We rent warehouse robots to parts stores and web shops for their busy seasons, so each unit moves from site to site and is worked hard by people who don't own it. We need an autonomous mobile robot with a lift platform, which drives under a rack, raises it and carries it away.

1. Volume is 300 a year. Price to us is at most €15,000 each.
2. It carries 600 kg including the rack. The load's centre of gravity may lie 900 mm above the floor and 100 mm off centre in any direction.
3. Our racks are 1,200 mm square on corner legs, with 1,100 mm clear between the legs both ways. Their undersides are 290 mm above the floor. The feet must rise at least 25 mm.
4. The robot must turn on the spot beneath a raised rack while the rack keeps its heading. Lifting, and half a turn, may take 6 s each.
5. It drives at 1.5 m/s on the level, and more slowly on slopes of up to 3 %. Old floors dip by up to 8 mm within a robot's length.
6. One charge lasts an 8-hour shift, moving half the time and laden for half of that. It charges at a dock without help.
7. It works among pickers, to ISO 3691-4. Its stop buttons get kicked: allow 1 kN.
8. Sites have code labels on the floor and in the middle of each rack's underside. It must read both.
9. In our depots one fitter with hand tools changes a battery, a drive wheel or a castor in 30 minutes, with the load platform left on.
10. It weighs at most 200 kg, for our vans' tail lifts.
11. The maker is a sheet-metal and machine shop with one welder. Tooling may cost €30,000 in all.

---

**What has to fit under 290 mm**

Height decides most of this robot. I set the lowered deck at 265 mm and the stroke at 60 mm, so a rack whose underside is at 290 rises 35 mm. The body is 966 x 660 mm over its bumpers and sweeps a circle of about 987 mm, inside the 1,100 mm between the legs.

The rack must hold its heading while the robot turns, so either the wheels steer or the deck turns. Steered wheel modules need a second motor at each wheel and height above it, and they strain the price. I choose two fixed drive wheels, which turn the robot on the spot, and a deck that turns the other way. The label under the rack has to be seen from below, so lift and turn both leave an open bore in the middle.

**Grip on a floor that dips**

With all wheels fixed to one frame, an 8 mm dip can unload a drive wheel. Sprung drive wheels fail differently. I reckon with 172 kg for the robot, so 772 kg laden. A stop at 0.8 m/s² takes 618 N, which at a friction of 0.4 needs 1.5 kN on the drive wheels. Springs that strong would all but lift the empty robot, which weighs 1.7 kN.

So weight does the sharing. Each drive wheel and a rear castor hang on a rocker, and the two front castors share a beam on a middle pivot. The chassis rests on three pins. The rear pins lie 140 mm behind the drive axle and the front one 338 mm ahead, so a centred load puts 338/478 = 71 % on the rockers. With the rear castor's wheels trailing, the drive wheels take 209/349 = 60 % of that, or 42 % of the load. An 8 mm dip tilts a rocker by 1.5 degrees and the chassis by up to 0.5 the other way, so they swing up to 2 degrees apart. There rubber buffers meet; steel stops follow at 3.

Three supports make tipping the next question. The line from the front pin to a rear pin passes 150 mm from the centre. A load 100 mm off centre moves the common centre of gravity 78 mm toward it, which leaves 72 mm at a height of about 730 mm. That bears 9.81 x 72/730 = 0.97 m/s² across the line. In curves I limit the robot to 0.3 m/s² sideways and a stop of 0.4, which add up to 0.45 across that line. Toward the rear pins 62 mm remain, which bear 0.83 m/s²; I speed up at no more than 0.5.

Uphill at 3 %, speeding up at 0.3 m/s², with 2 % rolling drag, the robot needs 610 N, or 27 N m per wheel. A 750 W servo with a 16:1 reducer gives 34 N m rated. At 1.5 m/s the 180 mm wheel turns at 159 rpm and the motor at 2,550 of its 3,000 rpm.

The tread runs 64.5 mm outboard of the rocker, so the load twists the arm. That is why the arms are 19.05 mm S355 plate with 12 mm inside corners, while the beam is 12.7 mm.

**Raising 6.5 kN without tilting it**

The load and the 62 kg that rise with it make 6.5 kN. A scissor with 400 mm arms, folded to 100 mm, would need about 25 kN of push at the start, and wear in its pins would show as sway under a tall rack. Four motors on four screws would each need a drive, and could fall out of step.

I use four Tr24 x 5 screws on a 460 mm circle, geared together by one central ring gear of 190 teeth round a hollow spindle. One 400 W motor drives it, 21.4:1 to the screws. At 3,000 rpm the screws turn at 140 rpm and lift 11.7 mm/s: 5.1 s for the stroke. The drive is rated at 9 kN. At 35 % efficiency the screws hold the load by themselves. With the load 100 mm off centre, one screw carries up to 3 kN while it lifts, about 2.2 MPa on eight turns of its bronze nut. Two guide rods take side loads.

The nuts sit on hollow posts, and the screws sink into these when the deck is down. The posts' pads are welded to the base with 2.9 mm of stock and faced together afterwards, so that weld distortion doesn't bind the lift.

For the turn I buy a slewing ring with outer teeth. A rack's inertia is about 150 kg m². Speeding it up at 0.6 rad/s² takes 90 N m of the 150 N m rated, which leaves 60 for friction. At 43 degrees a second, half a turn then takes 5.4 s. The deck carries no wire, so it needs no slip ring.

**What one welder and €30,000 of tools allow**

Welding is kept to the chassis, the two rockers and the beam; nothing else is welded. Base and rails are laser-cut S355. Shelves and most brackets are folded S235. Deck and platform are routed aluminium: in steel of the same thickness they would weigh about 45 kg more and break the 200 kg limit.

The shells are vacuum-formed ABS, because injection tools for two halves nearly half a metre long would take the tooling money. Vacuum forming asks for draft and round edges, so the walls lean 1.5 degrees. Only the tyre and the stop buttons' cups justify injection moulds. The end panels are rolled aluminium sheet.

**People, kicks and cables**

A safety lidar looks out under the deck's front edge, at a height of about 210 mm. From 1.5 m/s a laden stop at 0.8 m/s² takes 1.41 m, plus 0.3 m for 0.2 s of reaction, inside a 2 m protective field. Only a rubber edge guards the rear, so reversing is held to 0.1 m/s. The robot can turn beneath a rack and leave forwards, so it reverses mainly to dock.

A stop button in a thin panel would be kicked in. Each is clamped to a steel post on the base instead. Its weakest section is the 4 mm seat: 1,000 N x 18 mm on a section 38 mm wide gives 178 MPa, half of yield. A kick on the edge of the 36 mm head doubles the arm and gives 355 MPa, yield itself. The seat must therefore be 5 mm thick, which brings 227 MPa and which the button's 13 mm neck just allows.

A 51.2 V, 30 Ah lithium iron phosphate pack stands between the rear castors, with two copper charging contacts behind it in the rear panel. One code camera looks up through the bore and another down through the base. Long leads lie in ties inside the frame rails. Those to the platform bow from clips on the lower camera's stand, and those to the wheel motors pass the rails in grommets.

**Building it and opening it again**

The welded chassis takes rockers and beam first, then electrics, the battery tray and the four screw posts. The platform is built on a bench and lowered onto the screws. Slewing ring, wiring, front shell and deck follow, and the battery and rear covers come last, because they come off most often.

The battery slides out to the rear after twelve screws, two panel plugs and its own leads. A drive wheel comes off outward on six M8 screws, reached through its cap. A castor drops through a 144 mm hole in the base on four screws.

**Check against the brief**

1. Price: not costed. Fixed drive wheels, one lift motor and laser-cut parts serve it. Quotes for 300 a year must settle it, and the welding hours per robot must be worked out to show whether one welder keeps up.
2. Payload: lift force met, 9 kN against 6.5, and tipping met at the limits above. Chassis strength is to be tested. I estimate 234 kg on the worst castor against its 250 kg rating, which is a thin margin. The maker must confirm that rating at 1.5 m/s, or a stronger castor must go in.
3. Rack: met, with 25 mm above the lowered deck, 35 mm of rise and a 987 mm circle.
4. Lift and turn: met by calculation, 5.1 s plus a short ramp, and 5.4 s, of the 6 s allowed for each.
5. Speed, slope and dips: power and swing are met by calculation, though the worst dip just reaches the rockers' buffers; grip isn't shown, as it passes by only 0.01 on an assumed friction, and it isn't met for the hardest stop on the brakes alone. With the load off centre I estimate that a laden stop at 1 m/s² would need a friction of up to 0.49, more than the 0.4 I reckoned with above. So on the level the controller must stop at 0.8 m/s², which needs 0.49 x 0.8 = 0.39 and takes 1.41 m plus 0.3. With the rack's front 0.18 m ahead of the lidar, that fills 1.89 m of the 2 m field. In curves and on slopes the robot drives at 1 m/s at most. There it must stop at 0.4. Force sideways takes about twice as much weight off one drive wheel as braking does. In a level curve 0.3 sideways therefore lightens that wheel like a stop at 0.4 + 2 x 0.3 = 1 m/s², but the two make only 0.5 together, which needs 0.49 x 0.5 = 0.25. A 3 % slope adds 0.29, so on slopes I allow only 0.1 sideways: downhill that lightens the wheel like a stop at 0.89 and makes 0.7 together, which needs at most 0.49 x 0.7 = 0.34. The stop at 0.4 takes 1.25 m plus 0.2, so the field stays 2 m long down to 1 m/s. If a drive trips, the spring brakes alone stop the robot at 0.8 to 1 m/s². Near 1 the lighter wheel may skid at a friction of 0.4. It then still gives 0.4/0.49 = 82 % of its half, which leaves 0.91 m/s². The margins of grip and field are thin, so dusty floors must be tried, and the stop on the level must be measured, on the brakes alone too, and the field set by the result. Where floors grip less, full speed must fall. These limits aren't all in the model yet: it stops at 1 m/s² on the level, and at 0.7 with 0.3 sideways in curves and on slopes. Its safety relay also cuts the drives after 1.7 s, while the gentler stops take 1.9 and 2.5 s, so that delay must grow.
6. Shift: to be tested. At an estimated 160 W, 90 % of 1,536 Wh lasts 8.6 h, which is little reserve. Once the pack has lost 8 % of its capacity it falls short of 8 h, so a larger one is needed. Docking is also to be tested.
7. ISO 3691-4: not met as drawn. The scan and the guarding of a carried rack must change before release, and the rest is to be assessed. The scan, at about 210 mm, may pass over a person lying on the floor, which leaves only the front rubber edge. The scan must drop well below 200 mm, which costs the front shell a slot. A carried rack reaches 117 mm beyond both bumpers, so its legs can touch someone before the rubber edges do, and the front legs stand in the scan. With a rack up, the field for driving must span its 1,200 mm and leave out only the legs, the one for turning on the spot must end inside them, and reversing must be barred; all three need a safe signal that the lift is up. The stop posts bear a centred kick by calculation, but one on the head's edge only with the thicker seat; button, welds and floor plate are to be tested. Slow reversing is the price of a single lidar. The model doesn't yet have any of the changes that this point calls for.
8. Labels: both cameras have a clear view; reading is to be tested.
9. Service: access is met with the deck on; the 30 minutes are to be timed.
10. Mass: met by estimate. I aimed at 150 kg and the groups add up to about 172, against the 200 allowed.
11. Tooling: not costed. It comes mainly to two small moulds, two shell formers and one spinning former, whose prices must be asked and held against the €30,000.

design.py (build123d, millimetres) builds the pieces and their assembly, and ends with product, the parts list, where each made piece names the folder of its shop programs. Its other words: bodies: what moves as one, the first standing still; joins: how the copies of a body hold; joints: a tree, each at 0 in the pose drawn; stops: copies that meet at the end of a range; couples: gears, screws, belts and cables; rolls: how it runs on the floor; cables: drawn only; order: each copy with the way it comes from, and how far; show: about six seconds of the product at work; along: threaded on before the wire is fixed; carries: the load of its use; yearly: how many are made in a year; spec: the ratings, loads, sizes and flows of such a product; turn: leaves its place by turning; drives: what moves each axis; tools: tool points with their payload. Part 1 of 4:

FILE: design.py
import functools
import math
import re

from build123d import *

# The front, with the lidar, points to -x and left is -y. The origin lies on the floor between the drive wheels.

# ---- Stock sheet and plate, and the holes of screws
LIGHT_T, GAUGE, STOUT, RAIL_T, PLATE_T, HEAVY_T = 1.52, 2.28, 3.04, 4.76, 7.94, 12.7
BEND_R = 2.5
CLEAR = {3: 3.4, 4: 4.5, 5: 5.5, 6: 6.6, 8: 9, 10: 11}
SINK = {3: 6.8, 4: 9, 5: 11.3, 6: 13.5, 8: 18}  # countersinks for ISO 10642
PITCH = {3: 0.5, 4: 0.7, 5: 0.8, 6: 1, 8: 1.25, 10: 1.5, 12: 1.75}
CLINCH = {4: (5.4, 7.9)}  # hole and body of a self-clinching nut
LEAD_IN, REAMER_ROOM = 0.5, 2
EDGE_BREAK, BRUSHED_EDGE = 0.4, 0.3  # cut edges that a hand meets, broken by a cutter or by a brush
PRESS, SLIP = 0.02, 0.02  # how far under size the hole of a pressed pin is reamed, and how far over size the one that it slips into
DOWEL_SLOT = 1.5

# ---- Outline of the body: straight sides, bevelled corners, round ends
HALF_W, END_X, END_R = 325, 465, 540
END_ARC, BEVEL = 28, 32  # half the angle of an end; a bevel's angle to the side
SIDE_R, NOSE_R, NOSE_FLAT = 50, 40, 5  # the bends at both ends of a bevel, and the straight next to the round end
BASE_Z, SKIRT_TOP = 28, 72
BASE_TOP = BASE_Z + PLATE_T
LUG_X, LUG_PITCH, LUG_LOW, LUG_HIGH, LUG_TOP, LUG_W = 191, 32, 59, 84, 90, 52  # the groups of four screws on the sides

# ---- Bumpers
BUMPER_END, BUMPER_Z, BUMPER_OUT = -283, 52, 18
CHANNEL_H, CHANNEL_DEEP, CHANNEL_WALL = 27, 5, 2
EDGE_ROOM = 2.6  # for the screws' heads behind the safety edge
BUMPER_SCREWS, EDGE_LEAD = (-22, -8, 8, 22), -17  # degrees along the round end
BUMPER_HOLES = {**dict.fromkeys(BUMPER_SCREWS, 5), EDGE_LEAD: 7}
CORNER_SCREWS, CORNER_HOLE = ((8, 0), (BEVEL, 55)), 5  # degrees into a side bend, and the way on along the bevel
CAP_GRIP, CAP_RAMP = 4.5, 6  # the cap that closes a rail's end

# ---- Shells
WALL, DRAFT, SEAM = 3.1, 1.5, 1
LOW_Z, ROOF_Z, SHOULDER_Z, SHOULDER_IN = 185, 243, 190, 15
RAMP_X0, RAMP_X1 = -100, -24
EDGE_R, BLEND_R, CREASE_R = 13, 20, 60
TOWER_R, TOWER_IN, ROOF_EDGE, COVE_R = 302, 8, 9, 4
HATCH_GAP = 7  # the platform rises through the hatch
DIMPLE_D, DIMPLE_FLOOR = 34, 16
DIMPLES = [(-420, side * 128) for side in (-1, 1)]
NOTCH, SHELL_HOLE = (70, 66), 6.5
SEAM_Z, STRIP_W, STRIP_BELOW, STRIP_END = 215, 10, 7, 290  # the strip over the seam and its screw, above each arch
SEAM_HOLE, SEAM_PLATE, BOND_LINE = 5, (32, 12), 0.15

# ---- End panels
PANEL_T, LENS_T, PANEL_TOP, PANEL_HALF, PANEL_FOOT_HALF = 3.42, 3, 159, 263, 272
PANEL_R, PANEL_RAKE = END_R - STOUT, (29, 11)
BUTTON_AT, BUTTON_Z, BUTTON_HOLE = 22.5, 141, 22.3  # degrees from the middle; 22 mm panel devices, IEC 60947-5-1
CUP_W, CUP_H, CUP_DEEP, CUP_WALL, CUP_GAP = 48, 40, 22, 2, 1
STOP_ARM, STOP_LEG, STOP_SEAT, STOP_SEAT_T = 38, 28, 18, 4  # a stop button's post: arm, leg, and half the length and the thickness of its seat
FRONT_REACH, REAR_REACH = 55, -20
LIGHT_AT, LIGHT_Z, LIGHT = 22.2, 99, (114, 25)
WINDOW_Z, WINDOW = 96, (100, 36)

# ---- Drive wheels
WHEEL_R, WHEEL_W, WHEEL_Y, HUB_R = 90, 45, 278, 74  # WHEEL_Y: the inner face
TYRE_EDGE, HUB_RIM, HUB_SEAT, HUB_PILOT = 6, 6, 27, 50
TREAD, TYRE_SIDE = 8, 7.5
HUB_BOLT_R, HUB_BOLT_Z, CAP_R, CAP_SCREW_R = 38, 36, 68, 55
ARCH_R, ARCH_IN, ARCH_T, ARCH_SCREW_R = 117, 101, 6, 110
ARCH_RISE, ARCH_AT = 3, (0, 45, 135, 180)  # arch and guard are higher than wide, for the wheel's travel
GUARD_Y, GUARD_FOOT, GUARD_TAB = 280, 28, 22

# ---- Suspension
ROCKER_Y, PIVOT_X, PIVOT_Z = 236, 140, 80
ROCKER_T, ROCKER_R, THROAT_X, COPE_R = 19.05, 12, 61, 7  # a rocker's plate, its inside corners, the one behind the saddle, and its notch beside a castor's screw
SWING, SOFT_SWING = 3, 2  # degrees to the steel stops, and to the rubber buffers
PIN_D, PIN_L, BUSH_D, BUSH_L, BUSH_FLANGE = 25, 80, 28, 16.5, 1.5
BOSS_D, BOSS_L = 44, 40.6
SEAT_T, SEAT_W, SEAT_FOOT, SEAT_FOOT_H, SEAT_BOLT, SEAT_OFF = 16, 44, 86, 12, 32, 30
SEAT_H = PIVOT_Z - BASE_TOP
BUFFER_D, BUFFER_H, BUFFER_OFF = 20, 20, 61
REDUCER, REDUCER_BOLTS = (90, 80, 84), (68, 56)
WHEEL_MOTOR_X, WHEEL_MOTOR_L = -92, 146
WHEEL_BRAKE = 1.6  # N m; the pair stops the laden robot at 0.8 to 1 m/s2, without a skid, and holds it on 7 %
BEAM_X, FRONT_CASTOR_Y, REAR_CASTOR = -338, 170, (324, 213)
CASTOR_H, CASTOR_R, CASTOR_TRAIL, CASTOR_BOLTS, CASTOR_HOLE = 97, 37.5, 25, (52, 72), 72
CASTOR_PLATE, CASTOR_PAD, CASTOR_PAD_OFF = (70, 90, 8), (100, 110), (6, 8)  # each pad lies off its castor toward the robot's middle
FORK_GRIP, FORK_ROOM, BEAM_JAW = 10, 5, 14  # a rail's fork over the rear pad's edge, and the beam's jaw under a front pad
SMALL_DOWEL, SMALL_DOWEL_DEEP = (6, 16), 9  # 6 m6; of a saddle's pair one is a diamond pin

# ---- Inner frame
FRAME_Y, FRAME_X0, FRAME_X1, FRAME_TOP, CABLE_WAY = 190, -262, 250, 128, 36
CROSS_X, CROSS_TOP = 130, 83  # the rear cross rail passes under the turn motor
TIE_X, TIE_Z, BUNDLE = (-215, -135, -45, 45, 126, 215), 95.5, (20, 9.5)  # cable ties inside the rails, and the leads that they hold
EAR_X, EAR_Z, EAR_W, GROMMET = -115, 152, 36, 22  # the wheel motor's cables cross the rail in a grommet
RIB_Y, RIB_L, RIB_H, RIB_ROOT = 86, 178, 24, 70
CAMERA_HOLE, SOUND_HOLE = 90, 36  # the lower camera and the speaker face the floor

# ---- Deck
DECK_TOP, MAT_T = 265, 3
DECK_Z = DECK_TOP - MAT_T - HEAVY_T
DECK_X, DECK_HALF, DECK_END_R = 435, 303, 500
DECK_SIDE_X, DECK_NOSE_Y, DECK_CORNER_R = 272, 256, 60
BORE_R, DECK_BOLT_R, DECK_BOLT_HEAD, DECK_BOLT_DEEP, MAT_HOLE = 145, 215, 18, 8, 21
PLUG_X, PLUG_Y, PLUG_D = 228, 183, 26
TAG_X, TAG, TAG_T = 322, (66, 106), 0.61
DECK_DOWEL_AT = 22.5

# ---- Deck turn
TURN_MODULE, RING_TEETH, TURN_TEETH, TURN_RATIO, TURN_AT = 2.5, 184, 22, 50, 15
TURN_R = TURN_MODULE * (RING_TEETH + TURN_TEETH) / 2
RING_BORE, RING_BALLS, RING_BOLT_R, RING_H, RING_STEP = 160, 194, 175, 22, 4
PLATFORM_TOP, PLATFORM_T = DECK_Z - RING_H - RING_STEP, 25
PLATFORM_Z = PLATFORM_TOP - PLATFORM_T
PLATFORM_R, PLATFORM_HALF, PLATFORM_LOBE = 274, 200, 44
LOBE_AT = math.degrees(math.acos((PLATFORM_R - PLATFORM_LOBE) / TURN_R))  # where the straights to the lobe leave the circle
SLEEVE_Z, SLEEVE_H, SLEEVE_PLAY, SLEEVE_SEAM, SLEEVE_DEEP = 183, 63, 0.1, 2, 13
SLEEVE_SCREWS = [(LOBE_AT, 60), (158, 0), (177, 0)]  # degrees from the lobe, and the way along the straight
TURN_HUB, TURN_FACE, TURN_LENGTH = 30, 19, 36
TURN_BRAKE = 0.65  # N m; it slips at 272 N m on the deck, below what the reducer bears
DOWEL, DOWEL_DEEP = (8, 24), 14  # 8 m6, a light press in the slewing ring's H7 holes; blind holes keep one that comes loose out of the gears
DOWEL_SEAT = DOWEL[1] - DOWEL_DEEP + REAMER_ROOM
ZERO_R, ZERO_SCREW, ZERO_HOLE, ZERO_MARK = 251, 14, 12.5, 14

# ---- Lift
STROKE, OVERRUN = 60, 2
LIFT_MODULE, CENTRE_TEETH, SCREW_TEETH, LIFT_TEETH, LIFT_RATIO, BACKLASH = 2, 190, 40, 28, 15, 0.2
SCREW_R, LIFT_R = (LIFT_MODULE * (CENTRE_TEETH + teeth) / 2 for teeth in (SCREW_TEETH, LIFT_TEETH))
SCREW_AT, GUIDE_AT, LIFT_AT = (38, 142, 218, 322), (164, 344), 195
GEAR_Z, GEAR_W, GEAR_HUB, GEAR_LIP = 172, 20, 28, 2
SCREW_D, SCREW_ROOT, NUT_BORE, NUT_ROOT, SCREW_LEAD, THREAD_TIP = 24, 18.5, 19, 24.5, 5, 1.8  # Tr24 x 5, ISO 2904, with 0.2 of end play
JOURNAL, RELIEF_D = 20, 18
COLLAR_D, COLLAR_H, RELIEF = 32, 5, 10
THREAD_CHAMFER = (SCREW_D - RELIEF_D) / 2  # at both ends of the thread, to below its root
THRUST_D, THRUST_B, THRUST_LIP = 47, 20.6, 41  # double-row angular contact bearing 3204
RETAINER_D, RETAINER_BOLT_R = 74, 30
WASHER_D, WASHER_T = 30, 7
POST_D, POST_BORE, POST_H, POST_BOLT_R, POST_FOOT_R = 64, 40, 106, 25.5, 26
POST_PAD, POST_PAD_H, POST_PILOT = (68, 42), 5, (40, 12.5)  # the pad under a post is cut from PLATE_T; it is faced, and the pilot bored, after welding
PILOT_BREAK = 1  # the pilot's lower edge is chamfered before welding, widely enough for the base to shrink
POST_SEAT_DEEP, POST_WELL, POST_FLOOR, POST_VENT = 53, 34, 2.5, (3, 50)
POST_Z = BASE_TOP + POST_PAD_H
POST_TOP = POST_Z + POST_H
NUT_FLANGE, NUT_FLANGE_T, NUT_NECK, NUT_SPIGOT = 62, 12, 36, 27
NUT_FLAT, NIPPLE_DEEP, GREASE_WAY = 29.5, 9, 3
NUT_TOP = GEAR_Z - COLLAR_H - OVERRUN
SCREW_END = POST_TOP - NUT_SPIGOT - STROKE - OVERRUN
ROD_D, ROD_L, ROD_SEAT, ROD_SLOT = 25, 176, 12, 1  # the second rod's seat is a slot, so that it finds its bush
SPINDLE_BORE, SPINDLE_SEAT, SPINDLE_D, SPINDLE_BOLT_R, CENTRE_SEAT = 270, 300, 310, 142.5, 340
COVER_TOP, COVER_LEDGE, COVER_SCREW_R = 190, 246, 129  # the cover in the spindle's bore
FLANGE, FLANGE_PILOT, FLANGE_BOLT_R, SHAFT_D, SHAFT_SHOULDER = 60, 50, 35, 16, 13  # 60 mm planetary reducer flange
MOTOR_HEADING, MOTOR_DROP, MOTOR_END = 45, 80, 170
SHAFT_L = 19.5
BRACKET_Z, BRACKET_T, BRACKET_HALF, BRACKET_ROOM, BRACKET_NOSE, BRACKET_CHEEK = 158, 10, 45, 31, 35, 10
BRACKET_BOLTS, BRACKET_PINS = [(6, -38), (-3, 38), (33, -25), (33, 25)], [(21, -37), (21, 37)]
LIMIT_Y, LIMIT_BOLTS, FLAG_X, FLAG_SET = 4, (-17.5, -10), -247, 2
FINGER_Z, FINGER_H, TRIP, LIMIT_SET = 48, 12, 0.5, 1.5  # the finger's leading edge meets a sensor's middle just beyond the range
LIMIT_HEIGHTS = (FINGER_Z - TRIP, FINGER_Z + FINGER_H + STROKE + TRIP)

# ---- Trays and brackets
TRAY_POST, FRONT_POST = 95, 35
TRAY_Z = BASE_TOP + TRAY_POST
TRAY_TOP = TRAY_Z + RAIL_T
TRAY_X0, TRAY_X1, TRAY_HALF = -440, -270, 142
TRAY_POSTS = [(x, side * 62) for x in (-408, -281) for side in (-1, 1)]
POST_PLAY = 0.1
DIMPLE_DEEP = LOW_Z - WALL - POST_PLAY - TRAY_TOP - FRONT_POST
SHELF_X0, SHELF_X1, SHELF_Y, SHELF_TOP, SHELF_LIP = 112, 330, 296, 148, 18
SHELF_BOLTS, SHELF_BOLT_Z = (126, 226), 118
SHELF_TIE, SHELF_BUNDLE, SHELF_TAB = (249, 136), (22, 16), 44  # x and z of the tie on the way down from a shelf, and its leads; the tab for the rear panel's connector
FLOOR_X, FLOOR_CLIPS, P_CLIP, P_CLIP_BOLT = 268, (-66, 10, 86), (16, 12, 1.4), 15  # the leads' way across the floor; a clip's bore, width and band
CONNECTOR_AT, CONNECTOR, CONNECTOR_WALL, CONNECTOR_FEET = (345, 240), (24, 28, 14), 1.2, (-22, -8)  # at the socket's mouth
PLUG_NOSE, PLUG_GRIP = 10, 14
LIDAR_X, LIDAR_Z, LIDAR_BOLT, LIDAR_FOOT = -418, TRAY_TOP + HEAVY_T, 20, 45
STAND_TOP, STAND_HALF, STAND_W, STAND_FOOT, STAND_EAR = 130, 50, 64, 22, 16
LOW_CLIP, HIGH_CLIP, CLIP = (25, 108), (-43, 148), (17, 7.4)  # x and z, level with the motors' plugs at half stroke; the leads that a clip holds
CAMERA, HOOD_R, HOOD_H, HOOD_T = (56, 56, 45), 72, 27, LIGHT_T
DEPTH_X, DEPTH_BOLT = -429, 22.5
BATTERY_X, BATTERY, STRAP_X, STRAP_W, STRAP_FOOT, BATTERY_EAR = 365, (134, 272, 186), 398, 40, 24, 20
FOAM, FOAM_Y, FOAM_GAP = (40, 40, 10), 112, 7.5
STRAP_H = GAUGE + BATTERY[2] + FOAM_GAP
BATTERY_PLAY, LIP_H, GATE_H = 0.5, 110, 24
CHARGER_X, CHARGER_BOLT, CHARGER_Z = 446, 58, BASE_TOP + 2 * GAUGE
BOARD_AT, BOARD, BOARD_BOLTS, BOARD_POST = (-330, 72), (84, 120), (74, 110), 6
BOARD_PLUGS = {name: (x, (k - 2.5) * 16) for x, names in (  # upright keyed headers along both long edges
    (-33, ("computer", "light 1", "light 2", "limit 1", "limit 2", "zero")),
    (33, ("safety", "light 4", "light 3", "speaker", "can", "supply"))) for k, name in enumerate(names)}
SIGNAL_PLUGS = ("safety", "speaker", "can")  # JST PH, the supply VH and the others XH: no lead fits a header with another pin-out


def polar(r, angle, centre=(0, 0)):
    return (centre[0] + r * math.cos(math.radians(angle)), centre[1] + r * math.sin(math.radians(angle)))


def circle_of(r, count, start=0, centre=(0, 0)):
    return [polar(r, start + k * 360 / count, centre) for k in range(count)]


def grid_of(dx, dy, centre=(0, 0)):
    return [(centre[0] + i * dx / 2, centre[1] + j * dy / 2) for i in (-1, 1) for j in (-1, 1)]


def at(z, points):
    return [(x, y, z) for x, y in points]


# ---- Places that follow from the sizes
SIDES, ENDS = (-1, 1), (0, 180)
END_C = (END_R - END_X, 0)
NOSE_C = polar(NOSE_FLAT, 90 - END_ARC, polar(END_R - NOSE_R, 180 - END_ARC, END_C))
BEVEL_L = (HALF_W - SIDE_R - polar(NOSE_R - SIDE_R, 90 + BEVEL, NOSE_C)[1]) / math.sin(math.radians(BEVEL))
SIDE_C = polar(BEVEL_L, BEVEL, polar(NOSE_R - SIDE_R, 90 + BEVEL, NOSE_C))
SCREWS, GUIDES = [polar(SCREW_R, a) for a in SCREW_AT], [polar(SCREW_R, a) for a in GUIDE_AT]
LIFT_XY, TURN_XY = polar(LIFT_R, LIFT_AT), polar(TURN_R, TURN_AT)
CASTORS = [(BEAM_X, side * FRONT_CASTOR_Y) for side in SIDES] + [(REAR_CASTOR[0], side * REAR_CASTOR[1]) for side in SIDES]
PIVOTS = [Pos(PIVOT_X, side * ROCKER_Y, PIVOT_Z) for side in SIDES] + [Pos(BEAM_X, 0, PIVOT_Z) * Rot(0, 0, 90)]  # each pin lies along its y
SEATS = [pivot * Pos(0, side * SEAT_OFF, -SEAT_H) for pivot in PIVOTS for side in SIDES]
SEAT_SCREWS = [tuple((seat * Pos(side * SEAT_BOLT, 0)).position)[:2] for seat in SEATS for side in SIDES]
SEAT_DOWELS = [tuple(seat.position)[:2] for seat in SEATS]
SADDLE_PINS = [(0, side * REDUCER_BOLTS[1] / 2) for side in SIDES]
BUFFERS = [tuple((pivot * Pos(side * BUFFER_OFF, 0)).position)[:2] for pivot in PIVOTS for side in SIDES]
HUB_BOLTS, CAP_SCREWS = circle_of(HUB_BOLT_R, 6), circle_of(CAP_SCREW_R, 12, 15)
POST_FOOT, POST_HEAD, SPINDLE_BOLTS = circle_of(POST_FOOT_R, 4), circle_of(POST_BOLT_R, 4, 45), circle_of(SPINDLE_BOLT_R, 8)
RING_BOLTS, RING_DOWELS = circle_of(RING_BOLT_R, 8, 22.5), circle_of(RING_BOLT_R, 2)
DECK_BOLTS, DECK_DOWELS = circle_of(DECK_BOLT_R, 8), circle_of(DECK_BOLT_R, 2, DECK_DOWEL_AT)
POST_SCREWS = [(x + dx, y + dy) for x, y in SCREWS + GUIDES for dx, dy in POST_FOOT]
GUARD_SCREWS = [(end * (ARCH_IN + 11), side * (GUARD_Y + 18)) for side in SIDES for end in SIDES]
STAND_SCREWS = grid_of(40, 2 * (STAND_HALF + STAND_FOOT - 8))
STRAP_SCREWS = [(STRAP_X, side * (BATTERY[1] / 2 + STRAP_FOOT - 8)) for side in SIDES]
BATTERY_SCREWS = [(BATTERY_X - (BATTERY[0] + BATTERY_EAR) / 2, side * (BATTERY[1] / 2 - BATTERY_EAR)) for side in SIDES]
CLIP_SCREWS = [(FLOOR_X + P_CLIP_BOLT, y) for y in FLOOR_CLIPS]
DEPTH_SCREWS = [(DEPTH_X + 17, side * DEPTH_BOLT) for side in SIDES]
CHARGER_SCREWS = [(CHARGER_X, side * CHARGER_BOLT) for side in SIDES]
BRACKET_PLACE = Pos(*LIFT_XY, BRACKET_Z) * Rot(0, 0, LIFT_AT)
BRACKET_SCREWS, BRACKET_DOWELS = ([tuple((BRACKET_PLACE * Pos(*p)).position)[:2] for p in places] for places in (BRACKET_BOLTS, BRACKET_PINS))
RETAINER_SCREWS = [p for a, screw in zip(SCREW_AT, SCREWS) for p in circle_of(RETAINER_BOLT_R, 3, a + 180, screw)]
TURN_SCREWS = circle_of(FLANGE_BOLT_R, 4, MOTOR_HEADING + 45, TURN_XY)
FLAG_SCREWS = [(FLAG_X + 17, LIMIT_Y + y) for y in (6, 20)]
ZERO_SCREWS = [(ZERO_R, side * ZERO_SCREW) for side in SIDES]
LIDAR_SCREWS = [(LIDAR_X - 4, side * LIDAR_FOOT) for side in SIDES]
CAMERA_EARS = [(16, -36), (-16, 36)]
CAMERA_SCREWS = [(x, -y) for x, y in CAMERA_EARS]
COVER_SCREWS = circle_of(COVER_SCREW_R, 4, 22.5)
ARCH_SCREWS = [polar(ARCH_SCREW_R, a) for a in ARCH_AT]

# Bought electrics
# Length, width, height, and where it stands (x, y, angle); each is a plain case of a usual size on two M4 screws
UNITS = {
    "Servo drive": ((98, 76, 34), [(52, -132, 180), (52, 132, 0), (-52, 132, 0), (-52, -132, 180)]),
    "Brake chopper": ((70, 44, 30), [(92, 20, 90)]),
    "Computer": ((116, 82, 32), [(-331, -70, 90)]),
    "Fuse holder": ((56, 24, 24), [(243, 214, 0)]),
    "Contactor": ((50, 40, 44), [(243, 272, 0)]),
    "Bus block": ((80, 44, 22), [(306, 241, 90)]),
    "Converter": ((72, 48, 24), [(160, 268, 0)]),
    "Safety relay": ((84, 72, 24), [(286, -241, 90)]),
    "Wifi client": ((56, 46, 22), [(190, -266, 0)]),
    "Speaker": ((50, 50, 26), [(-80, -45, 90)]),
}
UNIT_EAR, DRIVE_EAR_X = 10, 24


def own_ears(name):
    """At both ends of a case; a drive has both on the side toward the bore, where a driver reaches them."""
    (length, width, _), _ = UNITS[name]
    return [(way * DRIVE_EAR_X, -(width + UNIT_EAR) / 2) if name == "Servo drive" else (way * (length + UNIT_EAR) / 2, 0) for way in SIDES]


def ears(*names):
    return [tuple((Pos(x, y) * Rot(0, 0, angle) * Pos(*ear)).position)[:2] for name in names for x, y, angle in UNITS[name][1] for ear in own_ears(name)]


FLOOR_UNITS, POWER_UNITS, SIGNAL_UNITS = ("Servo drive", "Brake chopper", "Speaker"), ("Fuse holder", "Contactor", "Converter", "Bus block"), ("Safety relay", "Wifi client")


# ---- Shapes that several pieces share

UP, DOWN = (Align.CENTER, Align.CENTER, Align.MIN), (Align.CENTER, Align.CENTER, Align.MAX)


def rim_line(inset, back):
    """The line round the front half of the body, moved in by inset, from x = back on the +y side to the -y side."""
    flip, turn = lambda p: (p[0], -p[1]), 90 - BEVEL - END_ARC
    arcs = [(SIDE_C, SIDE_R, 90, BEVEL), (NOSE_C, NOSE_R, 90 + BEVEL, turn), (END_C, END_R, 180 - END_ARC, 2 * END_ARC), (flip(NOSE_C), NOSE_R, 180 + END_ARC, turn), (flip(SIDE_C), SIDE_R, 270 - BEVEL, BEVEL)]
    with BuildLine() as rim:
        last = (back, HALF_W - inset)
        for centre, r, start, size in arcs:
            Line(last, polar(r - inset, start, centre))
            last = CenterArc(centre, r - inset, start, size) @ 1
        Line(last, (back, inset - HALF_W))
    return rim.wire()


def half_plan(inset, back):
    """The front half of the body's outline, cut square at x = back."""
    rim = rim_line(inset, back)
    with BuildSketch() as plan:
        with BuildLine():
            add(rim)
            Line((back, inset - HALF_W), (back, HALF_W - inset))
        make_face()
    return plan.sketch


def lift_outline(grow):
    """The platform's circle with the lobe for the turn pinion on +x, moved out by grow."""
    with BuildSketch() as plan:
        with BuildLine():
            circle = CenterArc((0, 0), PLATFORM_R + grow, LOBE_AT, 360 - 2 * LOBE_AT)
            lobe = CenterArc((TURN_R, 0), PLATFORM_LOBE + grow, -LOBE_AT, 2 * LOBE_AT)
            Line(circle @ 1, lobe @ 0)
            Line(lobe @ 1, circle @ 0)
        make_face()
    return plan.sketch


def sleeve_places(z, out=0):
    """The sleeve's screws on the platform's edge; z points outward."""
    return [Rot(0, 0, TURN_AT + side * a) * Pos(PLATFORM_R + out, -side * along, z) * Rot(0, 90, 0) for side in SIDES for a, along in SLEEVE_SCREWS]


def on_end(angle, z, r=PANEL_R):
    """The plane that touches the round front end at that angle (+ toward -y); its z points outward and its y up."""
    return Plane((*polar(r, 180 + angle, END_C), z), (*polar(1, 270 + angle), 0), (*polar(1, 180 + angle), 0))


def on_corners(out):
    """The planes of the bumper's screws at both front corners, that far outside the skirt; z points outward."""
    planes = []
    for side in SIDES:
        for angle, along in CORNER_SCREWS:
            x, y = polar(along, 180 + angle, polar(SIDE_R + out, 90 + angle, SIDE_C))
            planes.append(Plane((x, side * y, BUMPER_Z), (0, 0, 1), (*polar(1, side * (90 + angle)), 0)))
    return planes


def bent(points, t, r=BEND_R):
    """The section of a strip of sheet whose middle runs through the points."""
    line = [Vector(p) for p in points]
    left = [Vector(a.Y - b.Y, b.X - a.X).normalized() for a, b in zip(line, line[1:])]
    mitres = [(a + b) * (t / 2 / (1 + a.dot(b))) for a, b in zip(left[:1] + left, left + left[-1:])]
    with BuildSketch() as section:
        Polygon(*[p - m for p, m in zip(line, mitres)], *[p + m for p, m in zip(line, mitres)][::-1], align=None)
        for p, m, a, b in zip(line[1:], mitres[1:], left, left[1:]):
            inward = m * math.copysign(1, a.cross(b).Z)
            fillet(section.vertices().sort_by_distance(p - inward)[0], r + t)
            fillet(section.vertices().sort_by_distance(p + inward)[0], r)
    return section.sketch


def hat(half, height, foot):
    """The section of a bridge that is half wide to each side and height high outside, with a foot at each end."""
    x, z = half - GAUGE / 2, height - GAUGE / 2
    return bent([(-half - foot, GAUGE / 2), (-x, GAUGE / 2), (-x, z), (x, z), (x, GAUGE / 2), (half + foot, GAUGE / 2)], GAUGE)


def turned(profile):
    """The solid of a closed profile of (radius, z)."""
    with BuildPart() as solid:
        with BuildSketch(Plane.XZ):
            Polygon(*profile, align=None)
        revolve(axis=Axis.Z)
    return solid.part


def broken(corners):
    """A profile whose corners (radius, z, chamfer) are chamfered."""
    out = []
    for k, (r, z, *size) in enumerate(corners):
        near = [corners[k - 1][:2], corners[(k + 1) % len(corners)][:2]] if size else []
        out += [(r + (a - r) * size[0] / math.dist((a, b), (r, z)), z + (b - z) * size[0] / math.dist((a, b), (r, z))) for a, b in near] or [(r, z)]
    return out


def ring(bore, outer, z0, z1, edge=LEAD_IN):
    return broken([(bore / 2, z0, edge), (outer / 2, z0, edge), (outer / 2, z1, edge), (bore / 2, z1, edge)])


def tooth_gaps(module, count):
    """The gaps between involute spur teeth of 20 degrees, with a tooth centred on +x."""
    pitch, base = module * count / 2, module * count / 2 * math.cos(math.radians(20))
    root, past = pitch - 1.25 * module, pitch + 1.1 * module
    unwound = lambda r: math.tan(math.acos(base / r)) - math.acos(base / r)
    edge = lambda r, way: polar(r, 180 / count + way * math.degrees((math.pi * module + BACKLASH) / 4 / pitch - unwound(pitch) + unwound(max(r, base))))
    foot = max(root, base)
    with BuildSketch() as gap:
        with BuildLine():
            for way in SIDES:
                ThreePointArc([edge(r, way) for r in (foot, (foot + past) / 2, past)])
            Polyline([edge(r, way) for way in SIDES for r in sorted({root, foot})[::way]])
            Line(edge(past, -1), edge(past, 1))
        make_face()
    return [Rot(0, 0, k * 360 / count) * gap.face() for k in range(count)]


def meshed(angle, wheel, pinion):
    """The least turn that puts a pinion at that angle into mesh with a wheel that has a tooth on +x."""
    return Rot(0, 0, math.remainder(angle + 180 + (angle * wheel / 360 + 0.5) * 360 / pinion, 360 / pinion))


def swung(points, angle):
    """Points (along, up) about a pivot, turned by that angle."""
    return [polar(math.hypot(x, z), math.degrees(math.atan2(z, x)) + angle) for x, z in points]


def keyway(bore, width, depth):
    """A hub's keyway toward +x, DIN 6885."""
    with BuildSketch() as way:
        Rectangle(bore / 2 + depth, width, align=(Align.MIN, Align.CENTER))
    return way.sketch


def dowel_slot(d, pair):
    """The seat of a pair's second dowel. It points at the first, so it sets the angle and leaves their distance free."""
    (x0, y0), (x, y) = pair
    with BuildSketch() as slot:
        with Locations((x, y)):
            SlotCenterToCenter(DOWEL_SLOT, d + SLIP, rotation=math.degrees(math.atan2(y - y0, x - x0)))
    return slot.sketch


def rims(face, least):
    """A face's outline, then those of its openings that are at least so wide."""
    return [face.outer_wire(), *[wire for wire in face.inner_wires() if wire.bounding_box().size.X > least - 0.1]]


def rim_edges(faces, least=math.inf):
    return [edge for face in faces for wire in rims(face, least) for edge in wire.edges()]


def flats(piece):
    """A piece's underside and its top."""
    level = piece.faces().filter_by(Plane.XY).sort_by(Axis.Z)
    return level[0], level[-1]


# ---- Chassis


BASE_THREADS = {8: SEAT_SCREWS, 6: BUFFERS + TRAY_POSTS + BATTERY_SCREWS, 5: GUARD_SCREWS + STAND_SCREWS + DEPTH_SCREWS + CHARGER_SCREWS + CLIP_SCREWS, 4: ears(*FLOOR_UNITS)}


def base_plan():
    half = half_plan(STOUT + 0.3, 0)
    with BuildSketch() as plan:
        add([half, half.rotate(Axis.Z, 180)])
        for side in SIDES:  # room for motor, reducer, wheel and arch
            inner, outer, motor = FRAME_Y + 4, WHEEL_Y + 1, WHEEL_MOTOR_X - WHEEL_MOTOR_L - 6
            room = [(motor, inner), (52, inner), (52, WHEEL_Y - 3), (ARCH_IN - 4, WHEEL_Y - 3), (ARCH_IN - 4, HALF_W - 8), (ARCH_IN + 8, HALF_W - 8), (ARCH_IN + 8, HALF_W)]
            room += [(-x, y) for x, y in room[:3:-1]] + [(4 - ARCH_IN, outer), (motor, outer)]
            Polygon(*[(x, side * y) for x, y in room[::side]], align=None, mode=Mode.SUBTRACT)
        fillet([v for v in plan.vertices() if FRAME_Y < abs(v.Y) < WHEEL_Y + 2 and abs(v.X) < 250], 5)
        with Locations(CASTORS):
            Circle(CASTOR_HOLE, mode=Mode.SUBTRACT)
        Circle(CAMERA_HOLE / 2, mode=Mode.SUBTRACT)
        with Locations(UNITS["Speaker"][1][0][:2]):
            Circle(SOUND_HOLE / 2, mode=Mode.SUBTRACT)
    return plan.sketch


def make_base_plate():
    """Its top lies at z = 0"""
    plan = base_plan()
    sunk = [*[(m, places, EDGE_BREAK) for m, places in BASE_THREADS.items()], (SMALL_DOWEL[0] - PRESS, SEAT_DOWELS, EDGE_BREAK), (POST_PILOT[0], SCREWS + GUIDES, PILOT_BREAK)]
    with BuildPart() as plate:
        extrude(plan, PLATE_T, dir=(0, 0, -1))
        chamfer(rim_edges(flats(plate), SOUND_HOLE), EDGE_BREAK)
        for d, places, edge in sunk:
            with Locations([Location((x, y, -PLATE_T), (180, 0, 0)) for x, y in places]):
                CounterSinkHole(d / 2, d / 2 + edge, PLATE_T, 90)
        with Locations(POST_SCREWS):
            Hole(CLEAR[5] / 2, PLATE_T)
    return plate.part


def make_post_pad():
    """Welded on the base with 2.9 of stock, so that all six clean up to one height on a weldment that is 2 out of flat"""
    with BuildPart() as seat:
        with BuildSketch():
            Circle(POST_PAD[0] / 2)
            Circle(POST_PAD[1] / 2, mode=Mode.SUBTRACT)
        extrude(amount=POST_PAD_H)
        with Locations(POST_FOOT):
            Hole(CLEAR[5] / 2)
    return seat.part


FRAME_H = FRAME_TOP - BASE_TOP
RAIL_THREADS = [(x, SHELF_BOLT_Z - BASE_TOP) for x in SHELF_BOLTS]
LIMIT_THREADS = [(LIMIT_Y + y, z - BASE_TOP) for z in LIMIT_HEIGHTS for y in LIMIT_BOLTS]
PAD_EDGE, PAD_LOW, PAD_TOP = REAR_CASTOR[0] - CASTOR_PAD_OFF[0] - CASTOR_PAD[0] / 2 - PIVOT_X, CASTOR_H - PIVOT_Z, CASTOR_H + PLATE_T - PIVOT_Z  # from the pivot


def rail_fork():
    """A rail's rear end, from its foot up. The castor pad lies flat on the lower or the upper jaw at the ends of the rocker's swing."""
    throat, tip = PAD_EDGE - FORK_ROOM, PAD_EDGE + FORK_GRIP
    lower, upper = swung([(tip, PAD_LOW), (throat, PAD_LOW)], -SWING), swung([(throat, PAD_TOP), (tip, PAD_TOP)], SWING)
    fork = [(FRAME_X1 - PIVOT_X, -24), (throat + 1, -7), (lower[0][0], 2), *lower, *upper, (upper[1][0], FRAME_TOP - PIVOT_Z)]
    return [(FRAME_X1, 0)] + [(PIVOT_X + x, SEAT_H + z) for x, z in fork]


def make_frame_rail():
    """Stands on edge beside each rocker, and is its hard stop both ways"""
    fork = rail_fork()
    with BuildPart() as rail:
        with BuildSketch() as side:
            Polygon((FRAME_X0, 0), *fork, (FRAME_X0, FRAME_H), align=None)
            fillet([side.vertices().sort_by_distance(fork[k])[0] for k in (5, 6, 8)], 3)
            with Locations((EAR_X, EAR_Z - BASE_TOP)):
                Rectangle(EAR_W, EAR_W, align=(Align.CENTER, Align.MAX))
                Circle(EAR_W / 2)
                Circle(GROMMET / 2, mode=Mode.SUBTRACT)
            with Locations(RAIL_THREADS):
                Circle(2.5, mode=Mode.SUBTRACT)
            with Locations([(x, TIE_Z - BASE_TOP) for x in TIE_X]):
                Circle(CLEAR[4] / 2, mode=Mode.SUBTRACT)
            with Locations((0, FRAME_H / 2)), GridLocations(90, 0, 3, 1):
                SlotOverall(56, CABLE_WAY, mode=Mode.SUBTRACT)
        extrude(amount=RAIL_T)
    return rail.part


def make_cross_rail():
    """Joins the front ends of the rails"""
    with BuildPart() as rail:
        with BuildSketch():
            Rectangle(2 * (FRAME_Y - RAIL_T), FRAME_H, align=(Align.CENTER, Align.MIN))
            with Locations(LIMIT_THREADS):
                Circle(1.5, mode=Mode.SUBTRACT)
            with Locations((0, FRAME_H / 2)), GridLocations(260, 0, 2, 1):
                SlotOverall(60, CABLE_WAY, mode=Mode.SUBTRACT)
        extrude(amount=RAIL_T)
    return rail.part


def make_rear_cross_rail():
    """Carries the load of the rear posts across to the rockers' pivots, so that the posts stay upright"""
    with BuildPart() as rail:
        with BuildSketch():
            Rectangle(2 * (FRAME_Y - RAIL_T), CROSS_TOP - BASE_TOP, align=(Align.CENTER, Align.MIN))
        extrude(amount=HEAVY_T)
    return rail.part


def make_nose_rib():
    """Carries the beam's seats back to the frame, and is the beam's hard stop"""
    with BuildPart() as rib:
        with BuildSketch():
            Polygon((0, 0), (0, RIB_ROOT), (-12, RIB_ROOT), (-55, RIB_H), (20 - RIB_L, RIB_H), (-RIB_L, 8), (-RIB_L, 0), align=None)
        extrude(amount=RAIL_T)
    return rib.part


LUG_THREADS = grid_of(LUG_PITCH, LUG_HIGH - LUG_LOW, (0, (LUG_LOW + LUG_HIGH) / 2 - BASE_TOP))


def make_side_lug():
    """Takes the two screws of the skirt and the two of the shell."""
    with BuildPart() as lug:
        with BuildSketch() as plan:
            Rectangle(LUG_W, LUG_TOP - BASE_TOP, align=(Align.CENTER, Align.MIN))
            fillet(plan.vertices().group_by(Axis.Y)[-1], 5)
            with Locations(LUG_THREADS):
                Circle(2.5, mode=Mode.SUBTRACT)
        extrude(amount=PLATE_T)
    return lug.part


def make_skirt():
    outer, inner = half_plan(0, -90), half_plan(STOUT, -80)
    with BuildPart() as skirt:
        with BuildSketch(Plane.XY.offset(BASE_Z)):
            add(outer)
            add(inner, mode=Mode.SUBTRACT)
        extrude(amount=SKIRT_TOP - BASE_Z)
        chamfer(rim_edges(flats(skirt)), BRUSHED_EDGE)
        with BuildSketch(Plane.XZ):
            with Locations((0, WHEEL_R)):
                Circle(ARCH_R + 0.5)
            with Locations((-LUG_X, LUG_LOW)), GridLocations(LUG_PITCH, 0, 2, 1):
                Circle(3)
        extrude(amount=HALF_W, both=True, mode=Mode.SUBTRACT)
        for angle, d in BUMPER_HOLES.items():
            with Locations(on_end(angle, BUMPER_Z)):
                Cylinder(d / 2, 10, mode=Mode.SUBTRACT)
        with Locations(on_corners(0)):
            Cylinder(CORNER_HOLE / 2, 10, mode=Mode.SUBTRACT)
    return skirt.part


BUMPER_PLANE = Plane((BUMPER_END, HALF_W, BUMPER_Z), (0, 1, 0), (1, 0, 0))  # x points outward, y up
CHANNEL = [(0, -CHANNEL_H / 2), (CHANNEL_DEEP, -CHANNEL_H / 2), (CHANNEL_DEEP, CHANNEL_WALL - CHANNEL_H / 2), (CHANNEL_WALL, CHANNEL_WALL - CHANNEL_H / 2)]
CHANNEL += [(x, -y) for x, y in CHANNEL[::-1]]


def make_bumper_rail():
    path = Pos(0, 0, BUMPER_Z) * rim_line(0, BUMPER_END)
    with BuildPart() as rail:
        with BuildSketch(BUMPER_PLANE):
            Polygon(*CHANNEL, align=None)
        sweep(path=path)
        for angle, d in BUMPER_HOLES.items():
            with Locations(on_end(angle, BUMPER_Z, END_R)):
                Cylinder(d / 2, 10, mode=Mode.SUBTRACT)
        with Locations(on_corners(0)):
            Cylinder(CORNER_HOLE / 2, 10, mode=Mode.SUBTRACT)
    return rail.part


# ---- Shells and panels


def lean(z):
    """How far a shell's wall has leant in at that height."""
    return (z - LUG_TOP - 6) * math.tan(math.radians(DRAFT))


SHOULDER = math.degrees(math.atan2(SHOULDER_IN - lean(SHOULDER_Z), ROOF_Z - SHOULDER_Z))


def shoulder_y(z):
    return HALF_W - lean(SHOULDER_Z) - (z - SHOULDER_Z) * math.tan(math.radians(SHOULDER))


def front_roof(wall):
    """The low front, the ramp, and the round tower that rises from them under the deck."""
    slope, rake, over = (ROOF_Z - LOW_Z) / (RAMP_X1 - RAMP_X0), TOWER_IN / (ROOF_Z - LOW_Z), ROOF_Z + 10
    foot, low = RAMP_X0 + wall * math.tan(math.atan(slope) / 2), LOW_Z - wall
    with BuildPart() as roof:
        with BuildSketch(Plane.XZ) as step:
            Polygon((-500, 0), (400, 0), (400, over), (foot + (over - low) / slope, over), (foot, low), (-500, low), align=None)
            fillet(step.vertices().sort_by_distance((foot, low))[0], BLEND_R + wall)
        extrude(amount=400, both=True)
        with Locations((0, 0, low)):
            Cone(TOWER_R - wall, TOWER_R - wall - rake * (over - low), over - low, align=UP)
        fillet([e for e in roof.edges() if all(abs((e @ t).Y) < TOWER_R for t in (0, 1)) and (e @ 0.5).Z < over - 0.1 and (e @ 0.5).Z > 1], COVE_R + wall)
    return roof.part


@functools.cache
def shell_form(front, wall):
    """A shell's solid shape, drawn as a front one, or with wall the room inside it. It runs on past the seam and the hem."""
    back, foot = 30, SKIRT_TOP - 25
    plan, outer, step = half_plan(lean(foot) + wall, 2 * back), lambda e: e.center().X < back - 0.1, front and front_roof(wall)
    with BuildPart() as form:
        extrude(Pos(0, 0, foot) * plan, SHOULDER_Z - foot, taper=DRAFT)
        extrude(form.faces().sort_by(Axis.Z)[-1], ROOF_Z + 8 - SHOULDER_Z, taper=SHOULDER)
        split(bisect_by=Plane.YZ.offset(back), keep=Keep.BOTTOM)
        fillet([e for e in form.edges().filter_by(Plane.XY) if abs(e.center().Z - SHOULDER_Z) < 0.1 and outer(e)], CREASE_R - wall)
        if front:
            add(step, mode=Mode.INTERSECT)
            slopes = [e for f in form.faces() if 0.6 < f.normal_at().Z and f.center().Z < ROOF_Z for e in f.edges()]
            fillet([e for e in slopes if sum(map(e.is_same, slopes)) == 1 and (e @ 0.5).Z < ROOF_Z and math.hypot((e @ 0.5).X, (e @ 0.5).Y) > TOWER_R + 15], EDGE_R - wall)
        split(bisect_by=Plane.XY.offset(ROOF_Z - wall), keep=Keep.BOTTOM)
        fillet([e for e in form.faces().sort_by(Axis.Z)[-1].edges() if outer(e)], ROOF_EDGE - wall)
        if front:
            grow = wall * math.tan(math.atan2(DIMPLE_DEEP, (DIMPLE_D - DIMPLE_FLOOR) / 2) / 2)
            with BuildSketch(Plane.XZ, mode=Mode.PRIVATE) as dimple:
                Polygon((0, -DIMPLE_DEEP), (DIMPLE_FLOOR / 2 + grow, -DIMPLE_DEEP), (DIMPLE_D / 2 + grow, 0), (DIMPLE_D, 0), (DIMPLE_D, 1), (0, 1), align=None)
                fillet(dimple.vertices().sort_by_distance((DIMPLE_D / 2, 0))[0], 8 - wall)
                fillet(dimple.vertices().sort_by_distance((DIMPLE_FLOOR / 2, -DIMPLE_DEEP))[0], 4 + wall)
            with Locations(at(LOW_Z - wall, DIMPLES)):
                add(Solid.revolve(dimple.sketch.face(), 360, Axis.Z), mode=Mode.SUBTRACT)
    return form.part


def panel_window():
    """The opening for an end panel, seen along x."""
    rake = (PANEL_FOOT_HALF - PANEL_HALF) / (PANEL_TOP - SKIRT_TOP)
    with BuildSketch() as window:
        top = PANEL_HALF + 1
        foot = top + rake * (PANEL_TOP + 11 - SKIRT_TOP)
        Polygon((-foot, SKIRT_TOP - 10), (foot, SKIRT_TOP - 10), (top, PANEL_TOP + 1), (-top, PANEL_TOP + 1), align=None)
        fillet(window.vertices().group_by(Axis.Y)[-1], 3.2)
    return window.sketch


def shell_openings(front):
    """What is routed out of the roof."""
    hatch = Rot(0, 0, TURN_AT if front else TURN_AT + 180) * lift_outline(HATCH_GAP)
    with BuildSketch() as openings:
        add(hatch)
        if front:
            with Locations((LIDAR_X + 2, 0)):
                RectangleRounded(*NOTCH, 3.5)
    return openings.sketch


def shell(front):
    """Either half, drawn as a front one: formed from ABS sheet, trimmed at seam and hem, then routed."""
    outside, inside, openings, window = shell_form(front, 0), shell_form(front, WALL), shell_openings(front), panel_window()
    with BuildPart() as half:
        add(outside)
        add(inside, mode=Mode.SUBTRACT)
        split(bisect_by=Plane.XY.offset(SKIRT_TOP + SEAM / 2))
        split(bisect_by=Plane.YZ.offset(-SEAM), keep=Keep.BOTTOM)
        with BuildSketch(Plane.XY.offset(LOW_Z - 15)):
            add(openings)
            if front:
                with Locations(DIMPLES):
                    Circle(SHELL_HOLE / 2)
        extrude(amount=100, mode=Mode.SUBTRACT)
        with BuildSketch(Plane.XZ):
            with Locations((0, WHEEL_R)):
                Circle(ARCH_R + 0.5)
            with Locations((-LUG_X, LUG_HIGH)), GridLocations(LUG_PITCH, 0, 2, 1):
                Circle(SHELL_HOLE / 2)
            with Locations((0, SEAM_Z)):
                Circle(SEAM_HOLE / 2)
        extrude(amount=400, both=True, mode=Mode.SUBTRACT)
        extrude(Plane.YZ.offset(-350) * window, 150, dir=(-1, 0, 0), mode=Mode.SUBTRACT)
    return half.part


def make_front_shell():
    return shell(True)


def make_rear_shell():
    """All its screws are reached from the sides, and it slides off to the rear under the deck."""
    return shell(False)


SEAM_PLACE = Pos(0, shoulder_y(SEAM_Z), SEAM_Z) * Rot(SHOULDER - 90, 0, 0)  # on the shells' outside; z points outward
SHOULDER_WALL = WALL * math.cos(math.radians(SHOULDER))


def make_seam_strip():
    """Covers the seam from the arch up over the roof's edge; its screw squeezes both shells onto the seam plate."""
    out, top = LIGHT_T / 2 / math.cos(math.radians(SHOULDER)), ROOF_Z + 0.1 + LIGHT_T / 2
    section = bent([(shoulder_y(z) + out, z) for z in (SEAM_Z - STRIP_BELOW, top)] + [(STRIP_END, top)], LIGHT_T, ROOF_EDGE)
    with BuildPart() as strip:
        extrude(Plane.YZ * section, STRIP_W / 2, both=True)
        with Locations(SEAM_PLACE):
            Cylinder(CLEAR[3] / 2, 3 * LIGHT_T, mode=Mode.SUBTRACT)
    return strip.part


def make_seam_plate():
    """Bonded inside the front shell; the rear one slides over it"""
    with BuildPart() as plate:
        with BuildSketch():
            RectangleRounded(*SEAM_PLATE, 3)
            Circle(1.5, mode=Mode.SUBTRACT)
        extrude(amount=STOUT)
    return plate.part


PANEL_EDGE = [(PANEL_RAKE[0], BASE_TOP + 0.3), (PANEL_RAKE[0], SKIRT_TOP), (PANEL_RAKE[1], PANEL_TOP)]  # degrees into the bend, and height
LENS, PANE = (LIGHT[0] - 0.3, LIGHT[1] - 0.2, 2), (WINDOW[0] - 0.5, WINDOW[1] - 0.3, 12)


def panel_openings():
    """Angle along the round end, height and outline of each."""
    with BuildSketch() as light:
        RectangleRounded(*LIGHT, LENS[2])
    with BuildSketch() as window:
        RectangleRounded(*WINDOW, PANE[2])
    with BuildSketch() as notch:
        RectangleRounded(CUP_W, CUP_H + 10, 2)
    holes = [(-BUTTON_AT, BUTTON_Z, BUTTON_HOLE)] + [(a, BUMPER_Z, d) for a, d in BUMPER_HOLES.items()]
    return [(side * LIGHT_AT, LIGHT_Z, light.sketch) for side in SIDES] + [(0, WINDOW_Z, window.sketch), (BUTTON_AT, BUTTON_Z + 5, notch.sketch)] + [(a, z, Face(Wire.make_circle(d / 2))) for a, z, d in holes]


def panel_offcut():
    """What lies beyond the raked edge on the +y side; the edge stands square to the sheet."""
    (foot, low), (_, hem), (head, top) = PANEL_EDGE
    wedge = lambda a, z: Wire.make_polygon(at(z, [polar(r, 180 - END_ARC - b, NOSE_C) for r, b in ((20, a), (60, a), (60, 60), (20, 60))]))
    raked = [wedge(foot + (head - foot) * k / 4, hem + (top - hem) * k / 4) for k in range(5)]
    return Solid.make_loft([wedge(foot, low), *raked], ruled=True)


def make_end_panel():
    """Stands on the base behind the skirt, held by the bumper's screws, and fills the shell's window. Its notch slides off past the stop button."""
    outer, inner, low = half_plan(STOUT, -200), half_plan(STOUT + PANEL_T, -190), PANEL_EDGE[0][1]
    offcut, openings = panel_offcut(), panel_openings()
    with BuildPart() as panel:
        with BuildSketch(Plane.XY.offset(low)):
            add(outer)
            add(inner, mode=Mode.SUBTRACT)
            split(bisect_by=Plane.YZ.offset(NOSE_C[0] - 12), keep=Keep.BOTTOM)
        extrude(amount=PANEL_TOP - low)
        add([offcut, offcut.mirror(Plane.XZ)], mode=Mode.SUBTRACT)
        for angle, z, outline in openings:
            extrude(on_end(angle, z) * outline, 12, both=True, mode=Mode.SUBTRACT)
    return panel.part


def curved(outline, r, t):
    """A piece of a round end of radius r, t thick, about its own middle: z points outward and y up."""
    with BuildPart() as piece:
        with Locations(Location((0, 0, -r), (90, 0, 0))):
            Cylinder(r, 100, rotation=(0, 0, 180))
            Cylinder(r - t, 100, rotation=(0, 0, 180), mode=Mode.SUBTRACT)
        extrude(outline, 20, both=True, mode=Mode.INTERSECT)
    return piece.part


def make_light_lens():
    return curved(RectangleRounded(*LENS), PANEL_R, LENS_T)


def make_camera_window():
    return curved(RectangleRounded(*PANE), PANEL_R, LENS_T)


def panel_inside():
    """All that lies behind the panel and clear of it, seen from a stop cup."""
    r = PANEL_R - PANEL_T
    with BuildPart() as inside:
        with BuildSketch(Plane.XZ):
            with Locations((0, CUP_DEEP - r)):
                Circle(r - CUP_GAP)
            Rectangle(200, 200, mode=Mode.INTERSECT)
        extrude(amount=100, both=True)
    return inside.part


def cup_form():
    """The cup's outside; its rim follows the panel."""
    behind = panel_inside()
    with BuildPart() as form:
        with BuildSketch(Plane.XY.offset(CUP_DEEP)):
            RectangleRounded(CUP_W + 2 * CUP_WALL, CUP_H + 2 * CUP_WALL, 2 + CUP_WALL)
        extrude(amount=-CUP_DEEP - CUP_WALL, taper=1)
        add(behind, mode=Mode.INTERSECT)
    return form.part


def make_stop_cup():
    """Lines the recess round the stop button. The button seats on z = 0, and its nut clamps the cup's floor to the post."""
    form = cup_form()
    with BuildPart() as cup:
        add(form)
        with BuildSketch(Plane.XY.offset(CUP_DEEP)):
            RectangleRounded(CUP_W, CUP_H, 2)
        extrude(amount=-CUP_DEEP, taper=1, mode=Mode.SUBTRACT)
        fillet([e for e in cup.edges() if abs(e.center().Z) < 0.01], 1)
        Hole(BUTTON_HOLE / 2)
    return cup.part

def stop_post(reach):
    """Welded on the base, it reaches over the castor and takes a kick of 1 kN on the stop button. The cup lies on z = 0"""
    way, foot, half = math.copysign(1, reach), BASE_TOP - BUTTON_Z, STOP_ARM / 2
    tip, back = -way * STOP_SEAT, reach + way * STOP_LEG
    with BuildPart() as post:
        with BuildSketch() as outline:
            Polygon(*[(tip, half), (tip, -half), (reach, -half), (reach, foot), (back, foot), (back, half)][::int(way)], align=None)
            for corner, r in (((back, half), 20), ((reach, -half), 8), ((tip, half), 5), ((tip, -half), 5)):
                fillet(outline.vertices().sort_by_distance(corner)[0], r)
            Circle(BUTTON_HOLE / 2, mode=Mode.SUBTRACT)
        extrude(amount=HEAVY_T, dir=(0, 0, -1))
        with Locations((way * STOP_SEAT - way * STOP_ARM, 0, -STOP_SEAT_T)):  # room for the button's nut and contacts
            Box(2 * STOP_ARM, 2 * STOP_ARM, HEAVY_T, align=DOWN, mode=Mode.SUBTRACT)
    return post.part


def make_front_stop_post():
    return stop_post(FRONT_REACH)


def make_rear_stop_post():
    return stop_post(REAR_REACH)


# ---- Suspension


def make_pivot_seat():
    with BuildPart() as seat:
        with BuildSketch(Plane.XZ) as side:
            Rectangle(SEAT_FOOT, SEAT_FOOT_H, align=(Align.CENTER, Align.MIN))
            Rectangle(SEAT_W, SEAT_H + SEAT_W / 2, align=(Align.CENTER, Align.MIN))
            chamfer(side.vertices().group_by(Axis.Y)[-1], 8)
            fillet([v for v in side.vertices() if abs(v.Y - SEAT_FOOT_H) < 0.01 and abs(v.X) < SEAT_W / 2 + 1], 3.5)
        extrude(amount=SEAT_T / 2, both=True)
        with Locations(Location((0, 0, SEAT_H), (90, 0, 0))):
            Hole(PIN_D / 2)
        chamfer([e for e in seat.edges().filter_by(GeomType.CIRCLE) if abs(e.radius - PIN_D / 2) < 0.01], LEAD_IN)
        with GridLocations(2 * SEAT_BOLT, 0, 2, 1):
            Hole(CLEAR[8] / 2)
        with Locations((0, 0, SEAT_H)):
            Cylinder(3, SEAT_W, align=UP, mode=Mode.SUBTRACT)
        Cylinder(SMALL_DOWEL[0] / 2, SMALL_DOWEL_DEEP + REAMER_ROOM, align=UP, mode=Mode.SUBTRACT)  # the dowels of a pair of seats set the pin square
    return seat.part


PIN_RUN, PIN_GROOVE = PIN_D - 0.04, (23, 7)
PIN_PROFILE = broken([(0, -PIN_L / 2), (PIN_RUN / 2, -PIN_L / 2, 1),
                      *[(r / 2, way * SEAT_OFF + dz * PIN_GROOVE[1] / 2) for way in SIDES for r, dz in ((PIN_RUN, -1), (PIN_GROOVE[0], -1), (PIN_GROOVE[0], 1), (PIN_RUN, 1))],
                      (PIN_RUN / 2, PIN_L / 2, 1), (0, PIN_L / 2)])
BOSS_PROFILE = ring(BUSH_D, BOSS_D, -BOSS_L / 2, BOSS_L / 2, 0.8)


def make_pivot_pin():
    return turned(PIN_PROFILE)


def make_pivot_boss():
    return turned(BOSS_PROFILE)


def stop_foot(x0, x1, top, angle):
    """The two corners of a foot that comes to lie flat at the height top when the arm has swung by that angle."""
    return swung([(x, top - PIVOT_Z) for x in (x0, x1)], angle)


BELLY = [(16, -34), *stop_foot(BUFFER_OFF - 26, BUFFER_OFF + 10, BASE_TOP + BUFFER_H, SOFT_SWING)]
SADDLE_TOP = WHEEL_R + REDUCER[2] / 2 + PLATE_T - PIVOT_Z


def arm(outline, t=HEAVY_T):
    with BuildPart() as plate:
        with BuildSketch():
            Polygon(*outline, align=None)
            Circle(BOSS_D / 2 + 0.15, mode=Mode.SUBTRACT)
        extrude(amount=t / 2, both=True)
    return plate.part


def make_rocker_arm():
    """Reaches forward over the reducer and back to the rear castor. The pin passes through the origin.
    The drive wheel takes three fifths of its load and, standing outboard, twists its neck."""
    nose, tail = -PIVOT_X - 38, REAR_CASTOR[0] - PIVOT_X + 15
    throat, heel, back = (THROAT_X - PIVOT_X, SADDLE_TOP), (PAD_EDGE - 6, PAD_TOP), [(30, 38), (-10, 38), (-36, 59)]
    chest = [(-x, z) for x, z in BELLY[::-1]]
    blank = arm([(nose, SADDLE_TOP), throat, *chest, *BELLY, heel, (tail, PAD_TOP), (tail, PAD_TOP + 12), (PAD_EDGE, 54),
                 *back, (-64, 96), (-PIVOT_X, 88), (nose, SADDLE_TOP + 10)], ROCKER_T)
    with BuildPart() as rocker:
        add(blank)
        fillet([rocker.edges().filter_by(Axis.Z).sort_by_distance(corner)[0] for corner in (throat, chest[1], BELLY[1], heel, *back)], ROCKER_R)
        with Locations((REAR_CASTOR[0] - CASTOR_BOLTS[0] / 2 - PIVOT_X, PAD_TOP)):  # keeps the weld off the pad's thread
            Hole(COPE_R)
    return rocker.part


def make_castor_beam():
    """Keeps its depth out to the pads, and takes each in a slot."""
    edge, tip, low, top = FRONT_CASTOR_Y - CASTOR_PAD_OFF[1] - CASTOR_PAD[1] / 2, FRONT_CASTOR_Y + 5, PAD_LOW - 0.3, 42.5
    side = [*BELLY, *stop_foot(RIB_Y - 6, RIB_Y + 9, BASE_TOP + RIB_H, SWING), (edge + BEAM_JAW, 3), (edge + BEAM_JAW, low), (edge, low), (edge, PAD_TOP),
            (tip, PAD_TOP), (tip, PAD_TOP + 8), (edge + BEAM_JAW + 4, top)]
    return arm(side + [(-x, y) for x, y in side[::-1]])


def pad(size, shift, *holes):
    with BuildPart() as plate:
        with BuildSketch():
            with Locations(shift):
                RectangleRounded(*size, 6)
            for d, places in holes:
                with Locations(places):
                    Circle(d / 2, mode=Mode.SUBTRACT)
        extrude(amount=PLATE_T)
    return plate.part


def make_reducer_saddle():
    """Two pins, reamed after welding, set the axle parallel to the pivot."""
    return pad(REDUCER[:2], (0, 0), (CLEAR[8], grid_of(*REDUCER_BOLTS)), (SMALL_DOWEL[0] - PRESS, SADDLE_PINS))


def make_castor_pad():
    """Tapped M8, so that a castor is changed from below, through its hole in the base."""
    return pad(CASTOR_PAD, CASTOR_PAD_OFF, (8, grid_of(*CASTOR_BOLTS)))


# ---- Drive wheels; z runs outward along the axle from the inner face

CAP_Z = WHEEL_W - STOUT
HUB_RIB = broken([(HUB_R, 0), (HUB_R, TYRE_SIDE), (WHEEL_R - TREAD, TYRE_SIDE, 2), (WHEEL_R - TREAD, WHEEL_W - TYRE_SIDE, 2), (HUB_R, WHEEL_W - TYRE_SIDE), (HUB_R, WHEEL_W)])
HUB_PROFILE = broken([(HUB_R - HUB_RIM, 0, 1), *HUB_RIB, (CAP_R + 0.3, WHEEL_W, LEAD_IN), (CAP_R + 0.3, CAP_Z), (HUB_PILOT / 2, CAP_Z, LEAD_IN), (HUB_PILOT / 2, HUB_SEAT, LEAD_IN), (HUB_R - HUB_RIM, HUB_SEAT, 2)])


def make_wheel_hub():
    blank = turned(HUB_PROFILE)
    with BuildPart() as hub:
        add(blank)
        with Locations(at(CAP_Z, HUB_BOLTS)):
            CounterBoreHole(CLEAR[8] / 2, 7.5, CAP_Z - HUB_BOLT_Z, WHEEL_W)
        with Locations(at(CAP_Z, CAP_SCREWS)):
            Hole(2, CAP_Z - HUB_SEAT)
    return hub.part
